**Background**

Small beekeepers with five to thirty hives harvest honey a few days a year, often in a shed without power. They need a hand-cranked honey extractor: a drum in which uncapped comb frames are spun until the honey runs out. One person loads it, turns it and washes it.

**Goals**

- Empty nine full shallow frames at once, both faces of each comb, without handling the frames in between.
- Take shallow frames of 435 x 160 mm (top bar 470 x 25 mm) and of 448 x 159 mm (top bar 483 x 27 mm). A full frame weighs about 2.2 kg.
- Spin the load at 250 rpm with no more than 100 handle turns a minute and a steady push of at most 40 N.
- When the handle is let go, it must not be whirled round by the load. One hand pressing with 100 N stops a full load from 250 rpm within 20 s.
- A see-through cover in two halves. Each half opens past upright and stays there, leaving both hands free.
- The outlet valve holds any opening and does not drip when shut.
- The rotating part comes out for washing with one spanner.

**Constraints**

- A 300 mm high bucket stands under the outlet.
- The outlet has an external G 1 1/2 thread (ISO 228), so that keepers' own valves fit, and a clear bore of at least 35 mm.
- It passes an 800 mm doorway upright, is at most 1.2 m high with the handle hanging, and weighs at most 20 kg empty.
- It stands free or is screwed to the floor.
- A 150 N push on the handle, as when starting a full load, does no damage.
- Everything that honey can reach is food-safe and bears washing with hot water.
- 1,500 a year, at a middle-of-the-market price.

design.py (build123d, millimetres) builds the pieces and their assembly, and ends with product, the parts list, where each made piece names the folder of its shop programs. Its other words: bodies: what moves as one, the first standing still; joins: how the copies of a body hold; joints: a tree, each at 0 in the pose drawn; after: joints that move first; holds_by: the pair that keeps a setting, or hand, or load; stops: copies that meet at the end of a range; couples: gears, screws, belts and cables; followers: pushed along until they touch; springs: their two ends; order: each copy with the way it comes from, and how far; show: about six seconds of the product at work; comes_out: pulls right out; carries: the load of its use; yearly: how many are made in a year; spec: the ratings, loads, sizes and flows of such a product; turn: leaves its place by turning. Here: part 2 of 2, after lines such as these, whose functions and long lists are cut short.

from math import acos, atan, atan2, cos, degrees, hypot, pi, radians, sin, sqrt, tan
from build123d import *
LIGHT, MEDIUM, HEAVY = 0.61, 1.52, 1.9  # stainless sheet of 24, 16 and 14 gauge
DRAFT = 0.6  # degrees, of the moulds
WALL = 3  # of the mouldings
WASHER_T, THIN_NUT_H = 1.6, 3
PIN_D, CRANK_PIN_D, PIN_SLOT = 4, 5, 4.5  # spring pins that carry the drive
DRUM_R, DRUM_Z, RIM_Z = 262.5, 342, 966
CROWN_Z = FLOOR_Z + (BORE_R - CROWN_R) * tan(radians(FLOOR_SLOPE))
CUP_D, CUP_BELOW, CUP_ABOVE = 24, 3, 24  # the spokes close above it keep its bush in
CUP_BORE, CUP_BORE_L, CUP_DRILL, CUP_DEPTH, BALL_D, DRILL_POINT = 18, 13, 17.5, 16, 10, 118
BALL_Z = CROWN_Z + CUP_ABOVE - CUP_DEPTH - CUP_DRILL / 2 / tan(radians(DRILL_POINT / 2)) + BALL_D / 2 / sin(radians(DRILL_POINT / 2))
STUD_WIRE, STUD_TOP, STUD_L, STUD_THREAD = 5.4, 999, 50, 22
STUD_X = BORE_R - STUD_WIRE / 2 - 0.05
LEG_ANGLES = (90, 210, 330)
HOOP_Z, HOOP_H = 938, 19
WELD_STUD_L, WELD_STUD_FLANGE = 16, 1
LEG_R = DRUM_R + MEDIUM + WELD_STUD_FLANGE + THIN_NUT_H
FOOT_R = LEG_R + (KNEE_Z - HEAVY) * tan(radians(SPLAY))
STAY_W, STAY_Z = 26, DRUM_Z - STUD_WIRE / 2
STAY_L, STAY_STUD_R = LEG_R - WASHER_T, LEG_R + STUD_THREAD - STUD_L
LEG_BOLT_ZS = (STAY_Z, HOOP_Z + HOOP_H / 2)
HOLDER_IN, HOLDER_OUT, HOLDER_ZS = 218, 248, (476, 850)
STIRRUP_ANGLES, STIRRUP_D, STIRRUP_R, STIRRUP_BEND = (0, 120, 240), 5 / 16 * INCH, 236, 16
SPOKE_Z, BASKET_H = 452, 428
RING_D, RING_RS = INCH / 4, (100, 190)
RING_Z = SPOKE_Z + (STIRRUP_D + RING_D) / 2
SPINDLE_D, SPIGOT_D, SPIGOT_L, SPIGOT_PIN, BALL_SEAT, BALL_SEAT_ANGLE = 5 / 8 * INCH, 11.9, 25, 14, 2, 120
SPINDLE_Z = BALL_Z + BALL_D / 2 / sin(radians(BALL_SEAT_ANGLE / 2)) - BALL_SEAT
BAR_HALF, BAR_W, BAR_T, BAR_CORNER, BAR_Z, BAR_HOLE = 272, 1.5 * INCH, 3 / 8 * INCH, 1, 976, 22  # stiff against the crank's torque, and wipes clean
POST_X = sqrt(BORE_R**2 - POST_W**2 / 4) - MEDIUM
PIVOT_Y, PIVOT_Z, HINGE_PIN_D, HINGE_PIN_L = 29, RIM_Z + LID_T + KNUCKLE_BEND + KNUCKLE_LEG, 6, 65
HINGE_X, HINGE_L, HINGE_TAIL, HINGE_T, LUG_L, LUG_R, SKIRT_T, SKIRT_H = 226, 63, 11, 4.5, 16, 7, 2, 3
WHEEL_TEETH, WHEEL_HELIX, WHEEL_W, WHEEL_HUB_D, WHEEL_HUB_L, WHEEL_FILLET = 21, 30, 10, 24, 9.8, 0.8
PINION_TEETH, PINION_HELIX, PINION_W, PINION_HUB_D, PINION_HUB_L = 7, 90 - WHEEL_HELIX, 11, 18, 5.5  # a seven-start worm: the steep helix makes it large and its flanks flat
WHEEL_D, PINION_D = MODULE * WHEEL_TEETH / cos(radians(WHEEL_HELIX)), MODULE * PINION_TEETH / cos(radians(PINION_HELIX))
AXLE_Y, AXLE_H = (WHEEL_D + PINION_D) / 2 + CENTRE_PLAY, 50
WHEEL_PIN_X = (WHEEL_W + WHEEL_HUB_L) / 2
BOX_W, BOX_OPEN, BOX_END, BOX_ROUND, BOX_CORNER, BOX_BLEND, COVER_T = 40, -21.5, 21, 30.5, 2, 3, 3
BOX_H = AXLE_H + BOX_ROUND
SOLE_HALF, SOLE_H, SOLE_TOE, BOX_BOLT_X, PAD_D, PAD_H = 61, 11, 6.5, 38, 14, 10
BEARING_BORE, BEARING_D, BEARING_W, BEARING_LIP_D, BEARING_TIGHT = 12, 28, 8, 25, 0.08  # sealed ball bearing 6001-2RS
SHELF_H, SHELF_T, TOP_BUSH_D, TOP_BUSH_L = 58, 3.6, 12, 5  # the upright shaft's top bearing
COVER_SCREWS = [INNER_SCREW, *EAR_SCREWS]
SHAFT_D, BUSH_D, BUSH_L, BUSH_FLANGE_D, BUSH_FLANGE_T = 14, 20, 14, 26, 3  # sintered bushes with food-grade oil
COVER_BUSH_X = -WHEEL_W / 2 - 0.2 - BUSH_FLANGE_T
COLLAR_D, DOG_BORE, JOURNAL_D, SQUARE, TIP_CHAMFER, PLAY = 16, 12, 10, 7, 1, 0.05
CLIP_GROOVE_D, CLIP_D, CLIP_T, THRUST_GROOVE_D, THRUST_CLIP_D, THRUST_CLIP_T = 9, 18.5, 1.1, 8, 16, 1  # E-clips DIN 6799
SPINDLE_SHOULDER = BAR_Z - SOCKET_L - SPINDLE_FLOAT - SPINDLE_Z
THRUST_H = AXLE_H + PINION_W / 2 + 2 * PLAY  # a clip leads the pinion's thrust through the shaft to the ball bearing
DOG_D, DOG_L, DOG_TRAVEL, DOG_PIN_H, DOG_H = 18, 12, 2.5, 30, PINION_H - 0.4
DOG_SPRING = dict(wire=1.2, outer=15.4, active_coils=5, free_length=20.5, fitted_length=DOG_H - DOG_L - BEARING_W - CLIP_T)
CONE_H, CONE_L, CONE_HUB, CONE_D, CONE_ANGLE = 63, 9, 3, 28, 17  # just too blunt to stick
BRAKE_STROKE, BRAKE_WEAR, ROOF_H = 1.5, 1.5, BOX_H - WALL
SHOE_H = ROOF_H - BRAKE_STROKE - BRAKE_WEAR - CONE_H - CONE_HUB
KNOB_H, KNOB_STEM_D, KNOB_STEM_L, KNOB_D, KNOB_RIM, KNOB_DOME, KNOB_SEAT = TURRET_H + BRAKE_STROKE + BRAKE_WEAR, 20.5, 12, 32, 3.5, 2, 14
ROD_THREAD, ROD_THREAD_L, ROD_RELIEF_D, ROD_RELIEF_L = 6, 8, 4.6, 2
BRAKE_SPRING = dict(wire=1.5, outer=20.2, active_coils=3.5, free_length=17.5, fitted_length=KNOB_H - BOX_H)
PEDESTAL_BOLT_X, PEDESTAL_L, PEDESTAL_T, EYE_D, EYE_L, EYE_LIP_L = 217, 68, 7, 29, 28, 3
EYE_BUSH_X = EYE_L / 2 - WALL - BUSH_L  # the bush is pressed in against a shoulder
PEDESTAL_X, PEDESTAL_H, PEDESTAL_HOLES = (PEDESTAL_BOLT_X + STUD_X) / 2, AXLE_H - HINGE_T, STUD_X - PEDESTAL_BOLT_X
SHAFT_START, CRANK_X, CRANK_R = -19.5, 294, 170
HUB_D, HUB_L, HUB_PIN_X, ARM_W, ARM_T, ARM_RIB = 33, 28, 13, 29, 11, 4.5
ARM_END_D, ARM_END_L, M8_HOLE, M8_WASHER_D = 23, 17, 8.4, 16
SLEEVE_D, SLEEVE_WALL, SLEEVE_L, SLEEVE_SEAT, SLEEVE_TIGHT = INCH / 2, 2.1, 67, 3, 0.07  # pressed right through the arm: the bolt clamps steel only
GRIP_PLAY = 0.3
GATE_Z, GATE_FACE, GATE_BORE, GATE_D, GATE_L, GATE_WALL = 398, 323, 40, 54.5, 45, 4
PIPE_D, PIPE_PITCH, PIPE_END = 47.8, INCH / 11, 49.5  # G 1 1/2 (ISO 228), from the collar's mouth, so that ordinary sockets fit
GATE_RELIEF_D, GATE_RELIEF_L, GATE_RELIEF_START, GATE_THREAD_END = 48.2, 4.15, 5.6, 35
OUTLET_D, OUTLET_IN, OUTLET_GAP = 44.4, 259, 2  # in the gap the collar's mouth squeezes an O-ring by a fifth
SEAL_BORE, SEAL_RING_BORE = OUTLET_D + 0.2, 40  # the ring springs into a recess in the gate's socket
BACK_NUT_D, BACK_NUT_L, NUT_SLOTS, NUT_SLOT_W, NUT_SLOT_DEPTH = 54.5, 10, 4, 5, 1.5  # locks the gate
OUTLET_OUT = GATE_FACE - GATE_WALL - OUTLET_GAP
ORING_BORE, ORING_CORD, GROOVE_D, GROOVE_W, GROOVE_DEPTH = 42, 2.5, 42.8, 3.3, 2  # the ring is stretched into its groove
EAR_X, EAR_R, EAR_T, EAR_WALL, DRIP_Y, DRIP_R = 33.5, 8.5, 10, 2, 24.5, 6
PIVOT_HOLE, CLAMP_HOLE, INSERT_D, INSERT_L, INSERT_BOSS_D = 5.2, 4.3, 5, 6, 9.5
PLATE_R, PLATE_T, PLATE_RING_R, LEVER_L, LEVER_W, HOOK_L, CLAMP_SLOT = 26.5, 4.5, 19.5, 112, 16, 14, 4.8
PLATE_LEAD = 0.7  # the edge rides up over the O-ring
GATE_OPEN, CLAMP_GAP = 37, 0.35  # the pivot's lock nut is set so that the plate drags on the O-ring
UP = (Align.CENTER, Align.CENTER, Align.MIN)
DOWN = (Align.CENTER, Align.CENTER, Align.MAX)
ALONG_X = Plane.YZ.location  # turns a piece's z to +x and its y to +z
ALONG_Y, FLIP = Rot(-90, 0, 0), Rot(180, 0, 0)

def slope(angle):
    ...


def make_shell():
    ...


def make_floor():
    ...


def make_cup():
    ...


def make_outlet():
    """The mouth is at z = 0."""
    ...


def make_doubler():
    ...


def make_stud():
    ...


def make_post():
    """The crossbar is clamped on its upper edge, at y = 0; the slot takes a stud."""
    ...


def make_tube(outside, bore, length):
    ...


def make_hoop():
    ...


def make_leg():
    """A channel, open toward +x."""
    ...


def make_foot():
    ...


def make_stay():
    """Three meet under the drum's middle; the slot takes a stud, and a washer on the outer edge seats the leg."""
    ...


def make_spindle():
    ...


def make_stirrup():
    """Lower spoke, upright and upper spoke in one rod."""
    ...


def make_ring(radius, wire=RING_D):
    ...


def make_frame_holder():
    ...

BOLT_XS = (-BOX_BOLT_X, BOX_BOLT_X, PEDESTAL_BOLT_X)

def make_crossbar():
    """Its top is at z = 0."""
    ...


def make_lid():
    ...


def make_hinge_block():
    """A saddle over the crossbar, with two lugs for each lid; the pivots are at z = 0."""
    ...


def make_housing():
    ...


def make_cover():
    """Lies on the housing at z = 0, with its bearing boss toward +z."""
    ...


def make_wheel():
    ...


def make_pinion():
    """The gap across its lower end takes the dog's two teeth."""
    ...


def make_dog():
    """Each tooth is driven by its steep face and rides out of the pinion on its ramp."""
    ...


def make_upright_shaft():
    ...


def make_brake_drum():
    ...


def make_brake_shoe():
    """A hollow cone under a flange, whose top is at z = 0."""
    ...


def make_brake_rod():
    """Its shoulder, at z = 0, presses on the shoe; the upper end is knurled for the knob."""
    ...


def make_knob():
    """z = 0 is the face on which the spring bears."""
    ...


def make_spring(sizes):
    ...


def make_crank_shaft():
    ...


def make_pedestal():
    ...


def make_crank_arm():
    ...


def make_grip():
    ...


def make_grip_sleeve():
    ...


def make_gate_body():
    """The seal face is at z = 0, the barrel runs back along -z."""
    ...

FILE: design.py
def make_gate_plate():
    """The pivot is at the origin; shut, the lever points along +x."""
    clamp, half = 2 * EAR_X, LEVER_W / 2
    with BuildPart() as plate:
        with BuildSketch(Plane.XY.offset(PLATE_LEAD)) as plan:
            with Locations((EAR_X, 0)):
                Circle(PLATE_R)
            Circle(half)
            Polygon((0, half), (0, -half), (EAR_X, -HOOK_L), (clamp + 9, -HOOK_L), (LEVER_L - 20, -half), (LEVER_L, -half), (LEVER_L, half), (clamp + 18, half),
                    (EAR_X, PLATE_R - 2), align=None)
            with Locations((LEVER_L, 0)):
                Circle(half)
            fillet([v for v in plan.vertices() if 1 < v.X < LEVER_L - 1 and abs(v.Y) > 1], 6)
            SlotArc(CenterArc((0, 0), clamp, 0, -20, mode=Mode.PRIVATE), CLAMP_SLOT, mode=Mode.SUBTRACT)
        extrude(amount=PLATE_T - PLATE_LEAD, taper=DRAFT)
        extrude(plan.sketch, -PLATE_LEAD, taper=45)
        with BuildSketch(Plane.XY.offset(PLATE_T)):
            with Locations((EAR_X, 0)):
                Circle(PLATE_RING_R)
                Circle(PLATE_RING_R - 1.5, mode=Mode.SUBTRACT)
        extrude(amount=-0.8, mode=Mode.SUBTRACT)
        Hole(PIVOT_HOLE / 2)
    return plate.part

def make_back_nut():
    """The face that bears on the gate is at z = 0."""
    with BuildPart() as nut:
        with BuildSketch():
            Circle(BACK_NUT_D / 2)
            with PolarLocations(BACK_NUT_D / 2, NUT_SLOTS, start_angle=180 / NUT_SLOTS):
                RectangleRounded(2 * NUT_SLOT_DEPTH, NUT_SLOT_W, 0.5, mode=Mode.SUBTRACT)
        extrude(amount=-BACK_NUT_L, taper=DRAFT)
        Hole(PIPE_D / 2)
    return nut.part


# Standard parts
def make_nut(d, flats, height, collar=0):
    with BuildPart() as nut:
        with BuildSketch():
            RegularPolygon(flats / 2, 6, major_radius=False)
        extrude(amount=height)
        if collar:
            Cylinder(0.46 * flats, height + collar, align=UP)
        Hole(d / 2)
    return nut.part


def make_screw(d, length, head_d, head_h, drive):
    with BuildPart() as screw:
        with BuildSketch():
            RegularPolygon(head_d / 2, 6, major_radius=False) if drive == "hexagon" else Circle(head_d / 2)
        extrude(amount=head_h)
        if drive == "cross":
            fillet(screw.edges().group_by(Axis.Z)[-1], head_h / 2)
        with BuildSketch(Plane.XY.offset(head_h)):
            if drive == "cross":
                Rectangle(d, d / 5)
                Rectangle(d / 5, d)
            else:
                RegularPolygon(3 * d / 8, 6, major_radius=False)
        if drive != "hexagon":
            extrude(amount=-head_h / 2, mode=Mode.SUBTRACT)
        Cylinder(d / 2, length, align=DOWN)
    return screw.part


def make_wing_screw():
    with BuildPart() as screw:
        Cone(4, 3.5, 4.6, align=UP)
        for side in (-1, 1):
            with BuildSketch(Plane.XZ):
                with Locations((side * 6.7, 7.2)):
                    Circle(3.3)
                Polygon((side * 1.5, 1), (side * 8.6, 4.5), (side * 4.2, 9.3), (side * 1.5, 4), align=None)
            extrude(amount=1.15, both=True)
        Cylinder(2, 16, align=DOWN)
    return screw.part


def make_weld_stud():
    with BuildPart() as stud:
        Cylinder(3.75, WELD_STUD_FLANGE, align=UP)
        Cylinder(3, WELD_STUD_L, align=UP)
    return stud.part


def make_bush(bore, outside, length, flange_d, flange_t):
    """The flange seats at z = 0, the body runs down from it."""
    with BuildPart() as bush:
        Cylinder(flange_d / 2, flange_t, align=UP)
        Cylinder(outside / 2, length - flange_t, align=DOWN)
        Hole(bore / 2)
    return bush.part


def make_spring_pin(d, length):
    with BuildPart() as pin:
        Cylinder(d / 2, length)
        Hole(0.3 * d)
        Box(d / 8, d, length, align=(Align.CENTER, Align.MAX, Align.CENTER), mode=Mode.SUBTRACT)
    return pin.part


def make_insert():
    with BuildPart() as insert:
        Cylinder(INSERT_D / 2, INSERT_L, align=DOWN)
        Hole(2)
    return insert.part


def make_hinge_pin():
    with BuildPart() as pin:
        Cylinder(HINGE_PIN_D / 2, HINGE_PIN_L, align=UP)
        chamfer(pin.edges().filter_by(GeomType.CIRCLE), 0.3)
        Hole(0.35 * HINGE_PIN_D)
    return pin.part


def make_e_clip(groove, outside, thickness):
    with BuildPart() as clip:
        add(make_tube(outside, groove, thickness))
        Box(outside, 0.85 * groove, 3 * thickness, align=(Align.MIN, Align.CENTER, Align.CENTER), mode=Mode.SUBTRACT)
    return clip.part


def make_ball():
    with BuildPart() as ball:
        Sphere(BALL_D / 2)
    return ball.part


BOX = Pos(0, 0, BAR_Z)
AXLE = Pos(0, AXLE_Y, BAR_Z + AXLE_H) * ALONG_X
GRIP = AXLE * Pos(0, -CRANK_R, CRANK_X)
GATE = Pos(0, -GATE_FACE, GATE_Z) * Rot(90, 0, 0)
LEGS, ENDS = [Rot(0, 0, angle) for angle in LEG_ANGLES], [Rot(0, 0, 180), Location()]
PEDESTAL_TOP = HINGE_T + PEDESTAL_T
BOLTS = tuple(zip(BOLT_XS, (PAD_H, PAD_H, PEDESTAL_TOP)))
STUD_SEATS = ((-STUD_X, HINGE_T), (STUD_X, PEDESTAL_TOP))

if __name__ == "__main__":
    leg, foot, stay, stud, post, stirrup, holder = make_leg(), make_foot(), make_stay(), make_stud(), make_post(), make_stirrup(), make_frame_holder()
    lid, hinge_block, hinge_pin, weld_stud = make_lid(), make_hinge_block(), make_hinge_pin(), make_weld_stud()
    nut, thin_nut, washer, large_washer = make_nut(6, 10, 5.2, 1.8), make_nut(6, 10, THIN_NUT_H), make_tube(12, 6.4, WASHER_T), make_tube(18, 6.4, WASHER_T)
    bolt, cover_screw = make_screw(6, 20, 10, 4, "hexagon"), make_screw(2.9, 13, 5.5, 2.4, "cross")
    shaft_bush, grip_washer = make_bush(SHAFT_D, BUSH_D, BUSH_L, BUSH_FLANGE_D, BUSH_FLANGE_T), make_tube(M8_WASHER_D, M8_HOLE, WASHER_T)
    assembly = Compound(children=[
        Location() * make_shell(),  # Shell-1
        Location() * make_floor(),  # Floor-1
        Pos(0, 0, CROWN_Z) * make_cup(),  # Bearing cup-1
        Pos(0, 0, CROWN_Z + CUP_ABOVE) * make_bush(16, CUP_BORE, 12, CUP_D, 1),  # Cup bush-1
        Pos(0, 0, BALL_Z) * make_ball(),  # Ball-1
        GATE * Pos(0, 0, OUTLET_OUT - GATE_FACE) * make_outlet(),  # Outlet collar-1
        Location() * make_doubler(),  # Outlet doubler-1
        *[turn * Pos(POST_X, 0, BAR_Z - BAR_T) * ALONG_X * post for turn in ENDS],  # Crossbar post
        *[turn * Pos(STUD_X, 0, STUD_TOP - STUD_L) * stud for turn in ENDS],  # Rim stud
        Pos(0, 0, HOOP_Z) * make_hoop(),  # Hoop-1
        *[turn * Pos(DRUM_R + MEDIUM, 0, LEG_BOLT_ZS[1]) * ALONG_X * weld_stud for turn in LEGS],  # Weld stud
        *[turn * Pos(LEG_R, 0, 0) * leg for turn in LEGS],  # Leg
        *[turn * Pos(FOOT_R, 0, 0) * foot for turn in LEGS],  # Foot
        *[turn * Pos(0, 0, DRUM_Z - HEAVY) * stay for turn in LEGS],  # Stay
        *[turn * Pos(STAY_STUD_R, 0, STAY_Z) * ALONG_X * stud for turn in LEGS],  # Stay stud
        *[turn * Pos(STAY_L, 0, STAY_Z) * ALONG_X * large_washer for turn in LEGS],  # Stay washer
        *[turn * Pos(LEG_R - THIN_NUT_H, 0, LEG_BOLT_ZS[1]) * ALONG_X * thin_nut for turn in LEGS],  # Spacer nut
        *[turn * Pos(LEG_R + MEDIUM, 0, z) * ALONG_X * nut for z in LEG_BOLT_ZS for turn in LEGS],  # Leg nut
        Pos(0, 0, SPINDLE_Z) * make_spindle(),  # Spindle-1
        Pos(0, 0, SPINDLE_Z + SPINDLE_SHOULDER + SPIGOT_PIN) * ALONG_X * make_spring_pin(PIN_D, 18),  # Spindle pin-1
        *[Rot(0, 0, angle) * Pos(0, 0, SPOKE_Z) * stirrup for angle in STIRRUP_ANGLES],  # Stirrup
        Pos(0, 0, RING_Z) * make_ring(RING_RS[0]),  # Inner ring-1
        Pos(0, 0, RING_Z) * make_ring(RING_RS[1]),  # Outer ring-1
        *[Pos(0, 0, z) * holder for z in HOLDER_ZS],  # Frame holder
        BOX * make_crossbar(),  # Crossbar-1
        *[turn * Pos(0, 0, RIM_Z) * lid for turn in ENDS],  # Lid

        *[turn * Pos(HINGE_X, 0, PIVOT_Z) * hinge_block for turn in ENDS],  # Hinge block
        *[Pos(x - HINGE_PIN_L / 2, y, PIVOT_Z) * ALONG_X * hinge_pin for x in (-HINGE_X, HINGE_X) for y in (-PIVOT_Y, PIVOT_Y)],  # Hinge pin
        BOX * make_housing(),  # Gear housing-1

        BOX * Pos(BOX_OPEN, 0, 0) * ALONG_X * make_cover(),  # Gear cover-1
        *[BOX * Pos(BOX_OPEN - COVER_T, y, z) * ALONG_X * FLIP * cover_screw for y, z in COVER_SCREWS],  # Cover screw
        AXLE * Pos(0, 0, BOX_END - WALL) * FLIP * shaft_bush,  # Shaft bush-1
        AXLE * Pos(0, 0, COVER_BUSH_X) * shaft_bush,  # Shaft bush-2
        AXLE * Pos(0, 0, PEDESTAL_X + EYE_BUSH_X) * make_tube(BUSH_D, SHAFT_D, BUSH_L),  # Pedestal bush-1
        BOX * Pos(0, 0, SHELF_H + (SHELF_T - TOP_BUSH_L) / 2) * make_tube(TOP_BUSH_D, JOURNAL_D, TOP_BUSH_L),  # Top bush-1
        BOX * make_tube(BEARING_D, 17.3, BEARING_W),  # Bearing outer ring-1
        BOX * make_tube(17.1, BEARING_BORE, BEARING_W),  # Bearing inner ring-1
        BOX * make_upright_shaft(),  # Upright shaft-1
        BOX * Pos(0, 0, BEARING_W) * make_e_clip(CLIP_GROOVE_D, CLIP_D, CLIP_T),  # E-clip-1
        BOX * Pos(0, 0, BEARING_W + CLIP_T) * make_spring(DOG_SPRING),  # Dog spring-1
        BOX * Pos(0, 0, DOG_H) * make_dog(),  # Freewheel dog-1
        BOX * Pos(0, 0, DOG_PIN_H) * ALONG_Y * make_spring_pin(PIN_D, DOG_D),  # Dog pin-1
        BOX * Pos(0, 0, AXLE_H) * make_pinion(),  # Pinion-1
        BOX * Pos(0, 0, THRUST_H) * make_e_clip(THRUST_GROOVE_D, THRUST_CLIP_D, THRUST_CLIP_T),  # Thrust clip-1
        BOX * Pos(0, 0, CONE_H) * make_brake_drum(),  # Brake drum-1
        BOX * Pos(0, 0, ROOF_H) * make_brake_shoe(),  # Brake shoe-1
        BOX * Pos(0, 0, ROOF_H) * make_brake_rod(),  # Brake rod-1
        BOX * Pos(0, 0, KNOB_H) * make_knob(),  # Brake knob-1
        BOX * Pos(0, 0, BOX_H) * make_spring(BRAKE_SPRING),  # Brake spring-1
        AXLE * make_crank_shaft(),  # Crank shaft-1
        AXLE * make_wheel(),  # Gear wheel-1
        AXLE * Pos(0, 0, WHEEL_PIN_X) * ALONG_X * make_spring_pin(CRANK_PIN_D, WHEEL_HUB_D),  # Wheel pin-1
        BOX * Pos(PEDESTAL_X, 0, HINGE_T) * make_pedestal(),  # Pedestal-1
        *[BOX * Pos(x, 0, z + WASHER_T) * bolt for x, z in BOLTS],  # Bolt
        *[BOX * Pos(x, 0, z) * washer for x, z in BOLTS + STUD_SEATS],  # Washer
        *[BOX * Pos(x, 0, z + WASHER_T) * nut for x, z in STUD_SEATS],  # Crossbar nut
        AXLE * Pos(0, 0, CRANK_X) * make_crank_arm(),  # Crank arm-1
        AXLE * Pos(0, 0, CRANK_X + HUB_PIN_X) * ALONG_X * make_spring_pin(CRANK_PIN_D, 32),  # Crank pin-1
        GRIP * Pos(0, 0, ARM_END_L + GRIP_PLAY) * make_grip(),  # Grip-1
        GRIP * Pos(0, 0, SLEEVE_SEAT) * make_grip_sleeve(),  # Grip sleeve-1
        *[GRIP * Pos(0, 0, z) * grip_washer for z in (SLEEVE_SEAT + SLEEVE_L, SLEEVE_SEAT - WASHER_T)],  # Grip washer
        GRIP * Pos(0, 0, SLEEVE_SEAT + SLEEVE_L + WASHER_T) * make_screw(8, 80, 13, 8, "socket"),  # Grip bolt-1
        GRIP * Pos(0, 0, SLEEVE_SEAT - WASHER_T) * FLIP * make_nut(8, 13, 6.8, 2.4),  # Grip nut-1
        GATE * make_gate_body(),  # Gate body-1
        GATE * Pos(0, 0, -GATE_L) * make_back_nut(),  # Back nut-1
        GATE * Pos(0, 0, -GATE_WALL - OUTLET_GAP / 2) * make_ring((SEAL_RING_BORE + ORING_CORD) / 2, ORING_CORD),  # Collar seal-1
        GATE * Pos(0, 0, ORING_CORD / 2 - GROOVE_DEPTH) * make_ring((ORING_BORE + ORING_CORD) / 2, ORING_CORD),  # O-ring-1
        GATE * Pos(-EAR_X, 0, 0) * Rot(0, 0, GATE_OPEN) * make_gate_plate(),  # Gate plate-1
        GATE * Pos(-EAR_X, 0, PLATE_T) * make_screw(5, 16, 9.5, 3.7, "cross"),  # Pivot screw-1
        GATE * Pos(-EAR_X, 0, -GATE_WALL) * FLIP * Rot(0, 0, 30) * make_nut(5, 8, 4.7, 1.5),  # Pivot nut-1
        GATE * Pos(EAR_X, 0, PLATE_T + CLAMP_GAP) * Rot(0, 0, 100) * make_wing_screw(),  # Wing screw-1
        GATE * Pos(EAR_X, 0, -EAR_T) * FLIP * make_insert(),  # Insert-1
    ])


def made(names, material, finish, **more):
    return {name: {"folder": name.lower().replace(" ", "_"), "material": material, "finish": finish, **more} for name in names.split(", ")}


def bought(sizes, material="stainless steel 304", finish="stainless steel", **more):
    return {name: {"bought": size, "material": material, "finish": finish, **more} for name, size in sizes.items()}


def thread(d, pitch, start, end, male=True):
    return [{"male": male, "d": d, "pitch": pitch, "from": [0, 0, start], "to": [0, 0, end]}]


def copies(name, *numbers):
    return [f"{name}-{n}" for n in numbers]


def put(names, way=None, travel=30, **more):
    return {"put": [names] if isinstance(names, str) else names, **({"from": way, "travel": travel} if way else {}), **more}


def outward(angle):
    return [cos(radians(angle)), sin(radians(angle)), 0]


STAINLESS, YELLOW, SPRING_PIN = "stainless steel 304", "#f5c000 plastic", "stainless slotted spring pin ISO 8752 "
ABOVE, BELOW, LEFT, RIGHT, FRONT, BACK = [0, 0, 1], [0, 0, -1], [-1, 0, 0], [1, 0, 0], [0, -1, 0], [0, 1, 0]
AXLE_AT, THREE = [0, AXLE_Y, BAR_Z + AXLE_H], (1, 2, 3)
FRONT_LID_OPEN, REAR_LID_OPEN, LID_LIFT, GATE_WIDE, GATE_ROUND = 99.5, 51.3, 18.4, 55, 308

product = {
    "name": "Hand-cranked radial honey extractor",
    "yearly": 1500,
    "pieces": {
        **made("Shell", STAINLESS, "polished stainless steel"),
        **made("Floor, Bearing cup, Hoop, Leg, Foot, Stay, Spindle, Stirrup, Inner ring, Outer ring, Frame holder", STAINLESS, "stainless steel"),
        **made("Outlet doubler, Crossbar, Crossbar post", STAINLESS, "stainless steel"),
        **made("Upright shaft, Crank shaft, Grip sleeve, Brake drum, Dog spring, Brake spring", STAINLESS, "stainless steel"),
        **made("Outlet collar", STAINLESS, "stainless steel", threads=thread(PIPE_D, PIPE_PITCH, -PIPE_END, 0)),
        **made("Brake rod", STAINLESS, "stainless steel", threads=thread(ROD_THREAD, 1, -ROD_THREAD_L, -ROD_RELIEF_L)),
        **made("Rim stud, Stay stud", STAINLESS, "stainless steel", folder="stud", threads=thread(6, 1, STUD_L - STUD_THREAD, STUD_L)),
        **made("Gear wheel, Pinion, Freewheel dog", "case-hardening steel 16MnCr5", "phosphated steel"),
        **made("Hinge block, Gear housing, Gear cover, Brake knob, Pedestal, Crank arm, Grip", "PA6-GF30", YELLOW),
        **made("Gate body", "acetal (POM)", YELLOW, threads=thread(PIPE_D, PIPE_PITCH, -GATE_THREAD_END, -GATE_RELIEF_START - GATE_RELIEF_L, male=False)),
        **made("Back nut", "acetal (POM)", YELLOW, threads=thread(PIPE_D, PIPE_PITCH, -BACK_NUT_L, 0, male=False)),
        **made("Brake shoe", "PA6-GF30", YELLOW, threads=thread(ROD_THREAD, 1, -SHOE_H, 0, male=False)),
        **made("Gate plate", "PA6-GF30", YELLOW),  # the food-contact grade
        **made("Lid", "PC", "clear"),
        **bought({"O-ring": "ORING 42x2.5", "Collar seal": "ORING 40x2.5"}, "silicone", "black rubber"),  # food grade, 50 Shore A
        **bought({"Ball": "BALL 10"}, "stainless steel 420"),
        **bought({"Cup bush": "flanged plain bush 16 x 18 x 12, flange 24, food-grade plastic"}, "acetal (POM)", "white plastic"),
        **bought({"Top bush": "wrapped composite bush 10 x 12 x 5, PTFE-lined, dry-running"}, "steel", "steel"),
        **bought({"Shaft bush": "flanged sintered bush 14 x 20 x 14, flange 26 x 3", "Pedestal bush": "sintered bronze bush 14 x 20 x 14"}, "sintered bronze", "bronze"),
        **bought({"Spindle pin": SPRING_PIN + "4 x 18", "Dog pin": SPRING_PIN + "4 x 18", "Wheel pin": SPRING_PIN + "5 x 24", "Crank pin": SPRING_PIN + "5 x 32",
                  "Hinge pin": "stainless coiled spring pin ISO 8751 6 x 65"}, "stainless spring steel 301"),
        **bought({"Weld stud": "weld stud M6 x 16, ISO 13918 PT, stainless A2"}, threads=thread(6, 1, WELD_STUD_FLANGE, WELD_STUD_L)),
        **bought({"Wing screw": "wing screw M4 x 16, DIN 316, stainless A2"}, threads=thread(4, 0.7, -16, 0)),
        **bought({"Spacer nut": "ISO4035 M6", "Leg nut": "ISO7040 M6", "Crossbar nut": "ISO7040 M6", "Bolt": "ISO4017 M6x20", "Washer": "ISO7089 M6",
                  "Cover screw": "TAPPING 2.9x13", "Grip bolt": "ISO4762 M8x80", "Grip washer": "ISO7089 M8", "Grip nut": "ISO7040 M8",
                  "Pivot screw": "ISO7045 M5x16", "Pivot nut": "ISO7040 M5"}),
        **bought({"Stay washer": "large washer ISO7093 M6, 18 x 1.6, stainless A2"}),
        **bought(dict.fromkeys(("Bearing outer ring", "Bearing inner ring"), "stainless sealed ball bearing 6001-2RS, 12 x 28 x 8, food-grade grease"), "stainless steel 420"),
        **bought({"E-clip": "DIN6799 9", "Thrust clip": "DIN6799 8"}, "stainless spring steel 301"),
        "Insert": {"bought": "INSERT M4x6"},
    },
    "bodies": {
        "frame": ["Shell-1"],
        "crank": ["Crank shaft-1", "Gear wheel-1", "Wheel pin-1", "Crank arm-1", "Crank pin-1", "Grip sleeve-1", "Grip bolt-1", "Grip nut-1", *copies("Grip washer", 1, 2)],
        "grip": ["Grip-1"],
        "pinion": ["Pinion-1"],
        # The brake drum lies loose on its square under the shoe, and the spindle's spigot slips out of its socket for washing
        "basket": ["Upright shaft-1", "Bearing inner ring-1", "E-clip-1", "Thrust clip-1", "Dog pin-1", "Dog spring-1", "Brake drum-1", "Spindle-1", "Spindle pin-1",
                   "Inner ring-1", "Outer ring-1", *copies("Stirrup", *THREE), *copies("Frame holder", 1, 2)],
        "dog": ["Freewheel dog-1"],
        "knob": ["Brake knob-1", "Brake rod-1", "Brake shoe-1"],
        "front lid": ["Lid-1"],
        "rear lid": ["Lid-2"],
        "gate": ["Gate plate-1"],
        "wing screw": ["Wing screw-1"],
    },
    "joins": [
        *[["Shell-1", other, "weld"] for other in ("Floor-1", "Outlet collar-1", "Outlet doubler-1", "Hoop-1")],  # TIG, tight all round; the hoop by spot welds
        ["Outlet doubler-1", "Outlet collar-1", "weld"],
        ["Bearing cup-1", "Floor-1", "weld"],
        *[[f"Crossbar post-{n}", other, "weld"] for n in (1, 2) for other in ("Shell-1", f"Rim stud-{n}")],
        *[[f"Stay-{n}", other, "weld"] for n in THREE for other in ("Floor-1", f"Stay stud-{n}", f"Stay washer-{n}", f"Stay-{n % 3 + 1}")],
        *[[f"{a}-{n}", b.format(n), "weld"] for n in THREE for a, b in (("Weld stud", "Hoop-1"), ("Foot", "Leg-{}"))],  # the studs by a stud gun
        *[[f"Stirrup-{n}", other, "weld"] for n in THREE for other in ("Spindle-1", "Inner ring-1", "Outer ring-1", "Frame holder-1", "Frame holder-2")],
        *[[f"Hinge pin-{n}", f"Hinge block-{(n + 1) // 2}", "press"] for n in (1, 2, 3, 4)],
        *[[f"{a}-1", f"{b}-1", "press"] for a, b in (
            ("Cup bush", "Bearing cup"), ("Top bush", "Gear housing"), ("Shaft bush", "Gear housing"), ("Bearing outer ring", "Gear housing"),
            ("Bearing inner ring", "Upright shaft"), ("Spindle pin", "Spindle"), ("Dog pin", "Upright shaft"), ("Wheel pin", "Gear wheel"),
            ("Wheel pin", "Crank shaft"), ("Crank pin", "Crank arm"), ("Crank pin", "Crank shaft"), ("Pedestal bush", "Pedestal"), ("Grip sleeve", "Crank arm"))],
        ["Insert-1", "Gate body-1", "press"],  # knurled, and melted in with a hot tip
        ["Brake knob-1", "Brake rod-1", "overmould"],
        ["Shaft bush-2", "Gear cover-1", "press"],
        *[[clip, "Upright shaft-1", "snap"] for clip in ("E-clip-1", "Thrust clip-1")],
    ],
    "joints": [
        {"name": "crank", "type": "hinge", "on": "frame", "moves": "crank", "at": AXLE_AT, "axis": LEFT, "holds_by": "hand"},
        {"name": "grip", "type": "hinge", "on": "crank", "moves": "grip", "at": list(GRIP.position), "axis": RIGHT},
        {"name": "pinion", "type": "hinge", "on": "frame", "moves": "pinion", "at": [0, 0, BAR_Z + AXLE_H], "axis": ABOVE},
        {"name": "coast", "type": "hinge", "on": "pinion", "moves": "basket", "at": [0, 0, BAR_Z + AXLE_H], "axis": ABOVE},  # forward only: backward the dog locks
        {"name": "dog", "type": "slide", "on": "basket", "moves": "dog", "at": [0, 0, BAR_Z + DOG_H], "axis": ABOVE, "range": [-DOG_TRAVEL, 0]},
        {"name": "brake", "type": "slide", "on": "frame", "moves": "knob", "at": [0, 0, BAR_Z + KNOB_H], "axis": BELOW, "range": [0, BRAKE_STROKE]},
        {"name": "front lid", "type": "turn-slide", "on": "frame", "moves": "front lid", "at": [0, -PIVOT_Y, PIVOT_Z], "axis": ABOVE, "about": LEFT,
         "range": {"turn": [0, FRONT_LID_OPEN], "slide": [0, LID_LIFT]}, "holds_by": "hand", "comes_out": True},
        # The gearbox keeps the rear lid short of upright: to leave this half open, it is lifted off its pins and drawn away backward
        {"name": "rear lid", "type": "turn-slide", "on": "frame", "moves": "rear lid", "at": [0, PIVOT_Y, PIVOT_Z], "axis": ABOVE, "about": RIGHT,
         "range": {"turn": [0, REAR_LID_OPEN], "slide": [0, LID_LIFT]}, "holds_by": "hand"},
        {"name": "gate", "type": "hinge", "on": "frame", "moves": "gate", "at": [-EAR_X, -GATE_FACE, GATE_Z], "axis": FRONT, "range": [-GATE_OPEN, GATE_ROUND],
         "holds_by": ["O-ring-1", "Gate plate-1"]},
        {"name": "clamp", "type": "screw", "on": "frame", "moves": "wing screw", "at": [EAR_X, -GATE_FACE, GATE_Z], "axis": BACK, "pitch": 0.7,
         "range": [-4200, 360 * CLAMP_GAP / 0.7], "after": {"gate": -GATE_OPEN}, "comes_out": True},
    ],
    "couples": [{"follows": "pinion", "drive": "crank", "ratio": WHEEL_TEETH / PINION_TEETH, "between": ["Pinion-1", "Gear wheel-1"]}],
    "followers": [{"joint": "dog", "between": ["Freewheel dog-1", "Pinion-1"], "toward": 1}],
    "stops": [
        {"joint": "dog", "at": -DOG_TRAVEL, "between": ["Freewheel dog-1", "Dog pin-1"]},
        {"joint": "dog", "at": 0, "between": ["Freewheel dog-1", "Pinion-1"]},
        {"joint": "brake", "at": 0, "between": ["Brake shoe-1", "Gear housing-1"]},
        {"joint": "brake", "at": BRAKE_STROKE, "between": ["Brake shoe-1", "Brake drum-1"]},
        {"joint": "front lid.turn", "at": 0, "between": ["Lid-1", "Shell-1"]},
        {"joint": "rear lid.turn", "at": 0, "between": ["Lid-2", "Shell-1"]},
        {"joint": "front lid.turn", "at": FRONT_LID_OPEN, "between": ["Lid-1", "Brake knob-1"]},
        {"joint": "rear lid.turn", "at": REAR_LID_OPEN, "between": ["Lid-2", "Gear housing-1"]},
        {"joint": "rear lid.slide", "at": LID_LIFT, "between": ["Lid-2", "Pedestal-1"]},
        {"joint": "gate", "at": -GATE_OPEN, "between": ["Gate plate-1", "Wing screw-1"]},
        {"joint": "gate", "at": GATE_ROUND, "between": ["Gate plate-1", "Wing screw-1"]},
    ],
    "springs": [
        {"copy": "Dog spring-1", "from": ["basket", [0, 0, BAR_Z + BEARING_W + CLIP_T]], "to": ["dog", [0, 0, BAR_Z + DOG_H - DOG_L]]},
        {"copy": "Brake spring-1", "from": ["frame", [0, 0, BAR_Z + BOX_H]], "to": ["knob", [0, 0, BAR_Z + KNOB_H]]},
    ],
    "order": [
        put("Shell-1"), put("Hoop-1", in_place="opened"),  # the open band is sprung over the finished shell's rim, drawn tight and welded shut
        *[put(f"Weld stud-{n}", outward(angle)) for n, angle in zip(THREE, LEG_ANGLES)],
        put("Outlet doubler-1", BELOW, 100), put("Outlet collar-1", FRONT),  # turned until a master gate stands level on it, then welded all round while the drum is open below
        put("Floor-1", BELOW, 100), put("Bearing cup-1", ABOVE, 600),
        *[{"group": f"post {n}", "steps": [put(f"Crossbar post-{n}"), put(f"Rim stud-{n}", ABOVE)]} for n in (1, 2)], put("@post 1", ABOVE, 60), put("@post 2", ABOVE, 60),
        {"group": "stays", "steps": [
            put("Stay-1"), put("Stay-2", BELOW), put("Stay-3", BELOW), put(copies("Stay stud", *THREE), BELOW),
            *[put(f"Stay washer-{n}", outward(angle)) for n, angle in zip(THREE, LEG_ANGLES)]]},
        put("@stays", BELOW),
        *[{"group": f"leg {n}", "steps": [put(f"Foot-{n}"), put(f"Leg-{n}", ABOVE)]} for n in THREE],
        *[put(name, outward(angle), 40) for n, angle in zip(THREE, LEG_ANGLES) for name in (f"Spacer nut-{n}", f"@leg {n}", copies("Leg nut", n, n + 3))],
        put("Ball-1", ABOVE, 600), put("Cup bush-1", ABOVE, 600),
        put("Back nut-1", FRONT, 60),
        {"group": "gate", "steps": [
            put("Gate body-1"), put("Insert-1", BACK, 70), put("Collar seal-1", BACK, 50), put("O-ring-1", FRONT), put("Gate plate-1", FRONT),
            put(["Pivot screw-1", "Wing screw-1"], FRONT), put("Pivot nut-1", BACK, 70)]},
        put("@gate", FRONT, 70),  # screwed on until it stands level; the back nut is then tightened against it
        {"group": "basket", "steps": [
            put(["Inner ring-1", "Outer ring-1"]), *[put(f"Stirrup-{n}", outward(angle), 300) for n, angle in zip(THREE, STIRRUP_ANGLES)], put("Spindle-1", ABOVE, 500),
            put("Frame holder-1", BELOW, 60), put("Frame holder-2", ABOVE, 60), put("Spindle pin-1", RIGHT)]},
        put("@basket", ABOVE, 600),
        {"group": "upright", "steps": [
            put("Upright shaft-1"), put(["Bearing inner ring-1", "Bearing outer ring-1"], ABOVE, 80), put("E-clip-1", LEFT), put("Dog spring-1", ABOVE, 80),
            put("Dog pin-1", FRONT), put("Freewheel dog-1", ABOVE, 60)]},
        {"group": "brake", "steps": [put("Brake drum-1"), put("Brake shoe-1", ABOVE)]},
        {"group": "knob", "steps": [put("Brake rod-1"), put("Brake knob-1", ABOVE)]},  # moulded on
        {"group": "crank shaft", "steps": [put("Crank shaft-1"), put("Gear wheel-1", LEFT, 50), put("Wheel pin-1", FRONT)]},
        {"group": "cover", "steps": [put("Gear cover-1"), put("Shaft bush-2", RIGHT)]},

        {"group": "gearbox", "steps": [
            put("Gear housing-1"), put("Shaft bush-1", LEFT, 70), put("Top bush-1", BELOW, 70), put("@brake", LEFT, 50), put("Brake spring-1", ABOVE), put("@knob", ABOVE, 40),
            put("Pinion-1", LEFT, 50), put("@upright", BELOW, 80), put("Thrust clip-1", LEFT, 40),
            put("@crank shaft", path=[[-17, 0, 0], [-350, 0, 0]], lead=-pi * WHEEL_D / slope(WHEEL_HELIX), at=AXLE_AT),
            put("@cover", LEFT), put(copies("Cover screw", 1, 2, 3, 4), LEFT)]},
        {"group": "pedestal", "steps": [put("Pedestal-1"), put("Pedestal bush-1", LEFT)]},
        {"group": "crank", "steps": [
            put("Crank arm-1"), put("Grip sleeve-1", RIGHT), put("Grip-1", RIGHT, 60), put("Grip washer-1", RIGHT, 60), put("Grip bolt-1", RIGHT, 130),
            put("Grip washer-2", LEFT), put("Grip nut-1", LEFT)]},
        *[{"group": f"hinge {n}", "steps": [put(f"Hinge block-{n}"), put(copies("Hinge pin", 2 * n - 1, 2 * n), RIGHT, 70)]} for n in (1, 2)],
        {"group": "top", "steps": [
            put("Crossbar-1"), put("@hinge 2", ABOVE), put("@gearbox", ABOVE, 50), put("@pedestal", RIGHT, 110), put(copies("Washer", *THREE), ABOVE),
            put(copies("Bolt", *THREE), ABOVE), put("@crank", RIGHT, 40), put("Crank pin-1", FRONT, 40)]},
        put("@top", ABOVE, 60), put("@hinge 1", ABOVE, 40), put(copies("Washer", 4, 5), ABOVE, 25), put(copies("Crossbar nut", 1, 2), ABOVE, 20),
        put("Lid-1", ABOVE, 150), put("Lid-2", path=[[0, 0, 10], [0, 80, 10], [0, 80, 150]]),
    ],
    "show": [
        {"move": {"crank": 720}, "seconds": 2, "steady": True},
        {"move": {"coast": 720}, "seconds": 1, "steady": True},
        {"move": {"brake": BRAKE_STROKE}, "seconds": 0.4},
        {"move": {"brake": 0}, "seconds": 0.3},
        {"move": {"gate": GATE_WIDE}, "seconds": 0.8},
        {"move": {"gate": -GATE_OPEN}, "seconds": 0.8},
        {"move": {"front lid.turn": FRONT_LID_OPEN}, "seconds": 1},
    ],
    "carries": [{"on": ["Inner ring-1", "Outer ring-1"], "newtons": 200}],
    "spec": {
        "size": [None, None, 1090],
        "mates": [["Outlet collar-1", "G1 1/2"]],
        "work": [{"drive": "crank", "by": "hand", "out": "pinion", "travel": 1080, "newtons": 1500}],
        "loads": [{"joint": "crank", "newton_metres": 25.5}],  # 150 N on the grip, starting a full basket
        # From the collar's mouth in the drum to the gate's mouth, which the plate shuts from outside
        "flows": [{"of": "honey", "bar": 0.02, "in": [0, -OUTLET_IN - 2, GATE_Z], "out": [0, 2 - GATE_FACE, GATE_Z], "open": {"gate": GATE_WIDE}, "bore": 38}],
    },
}
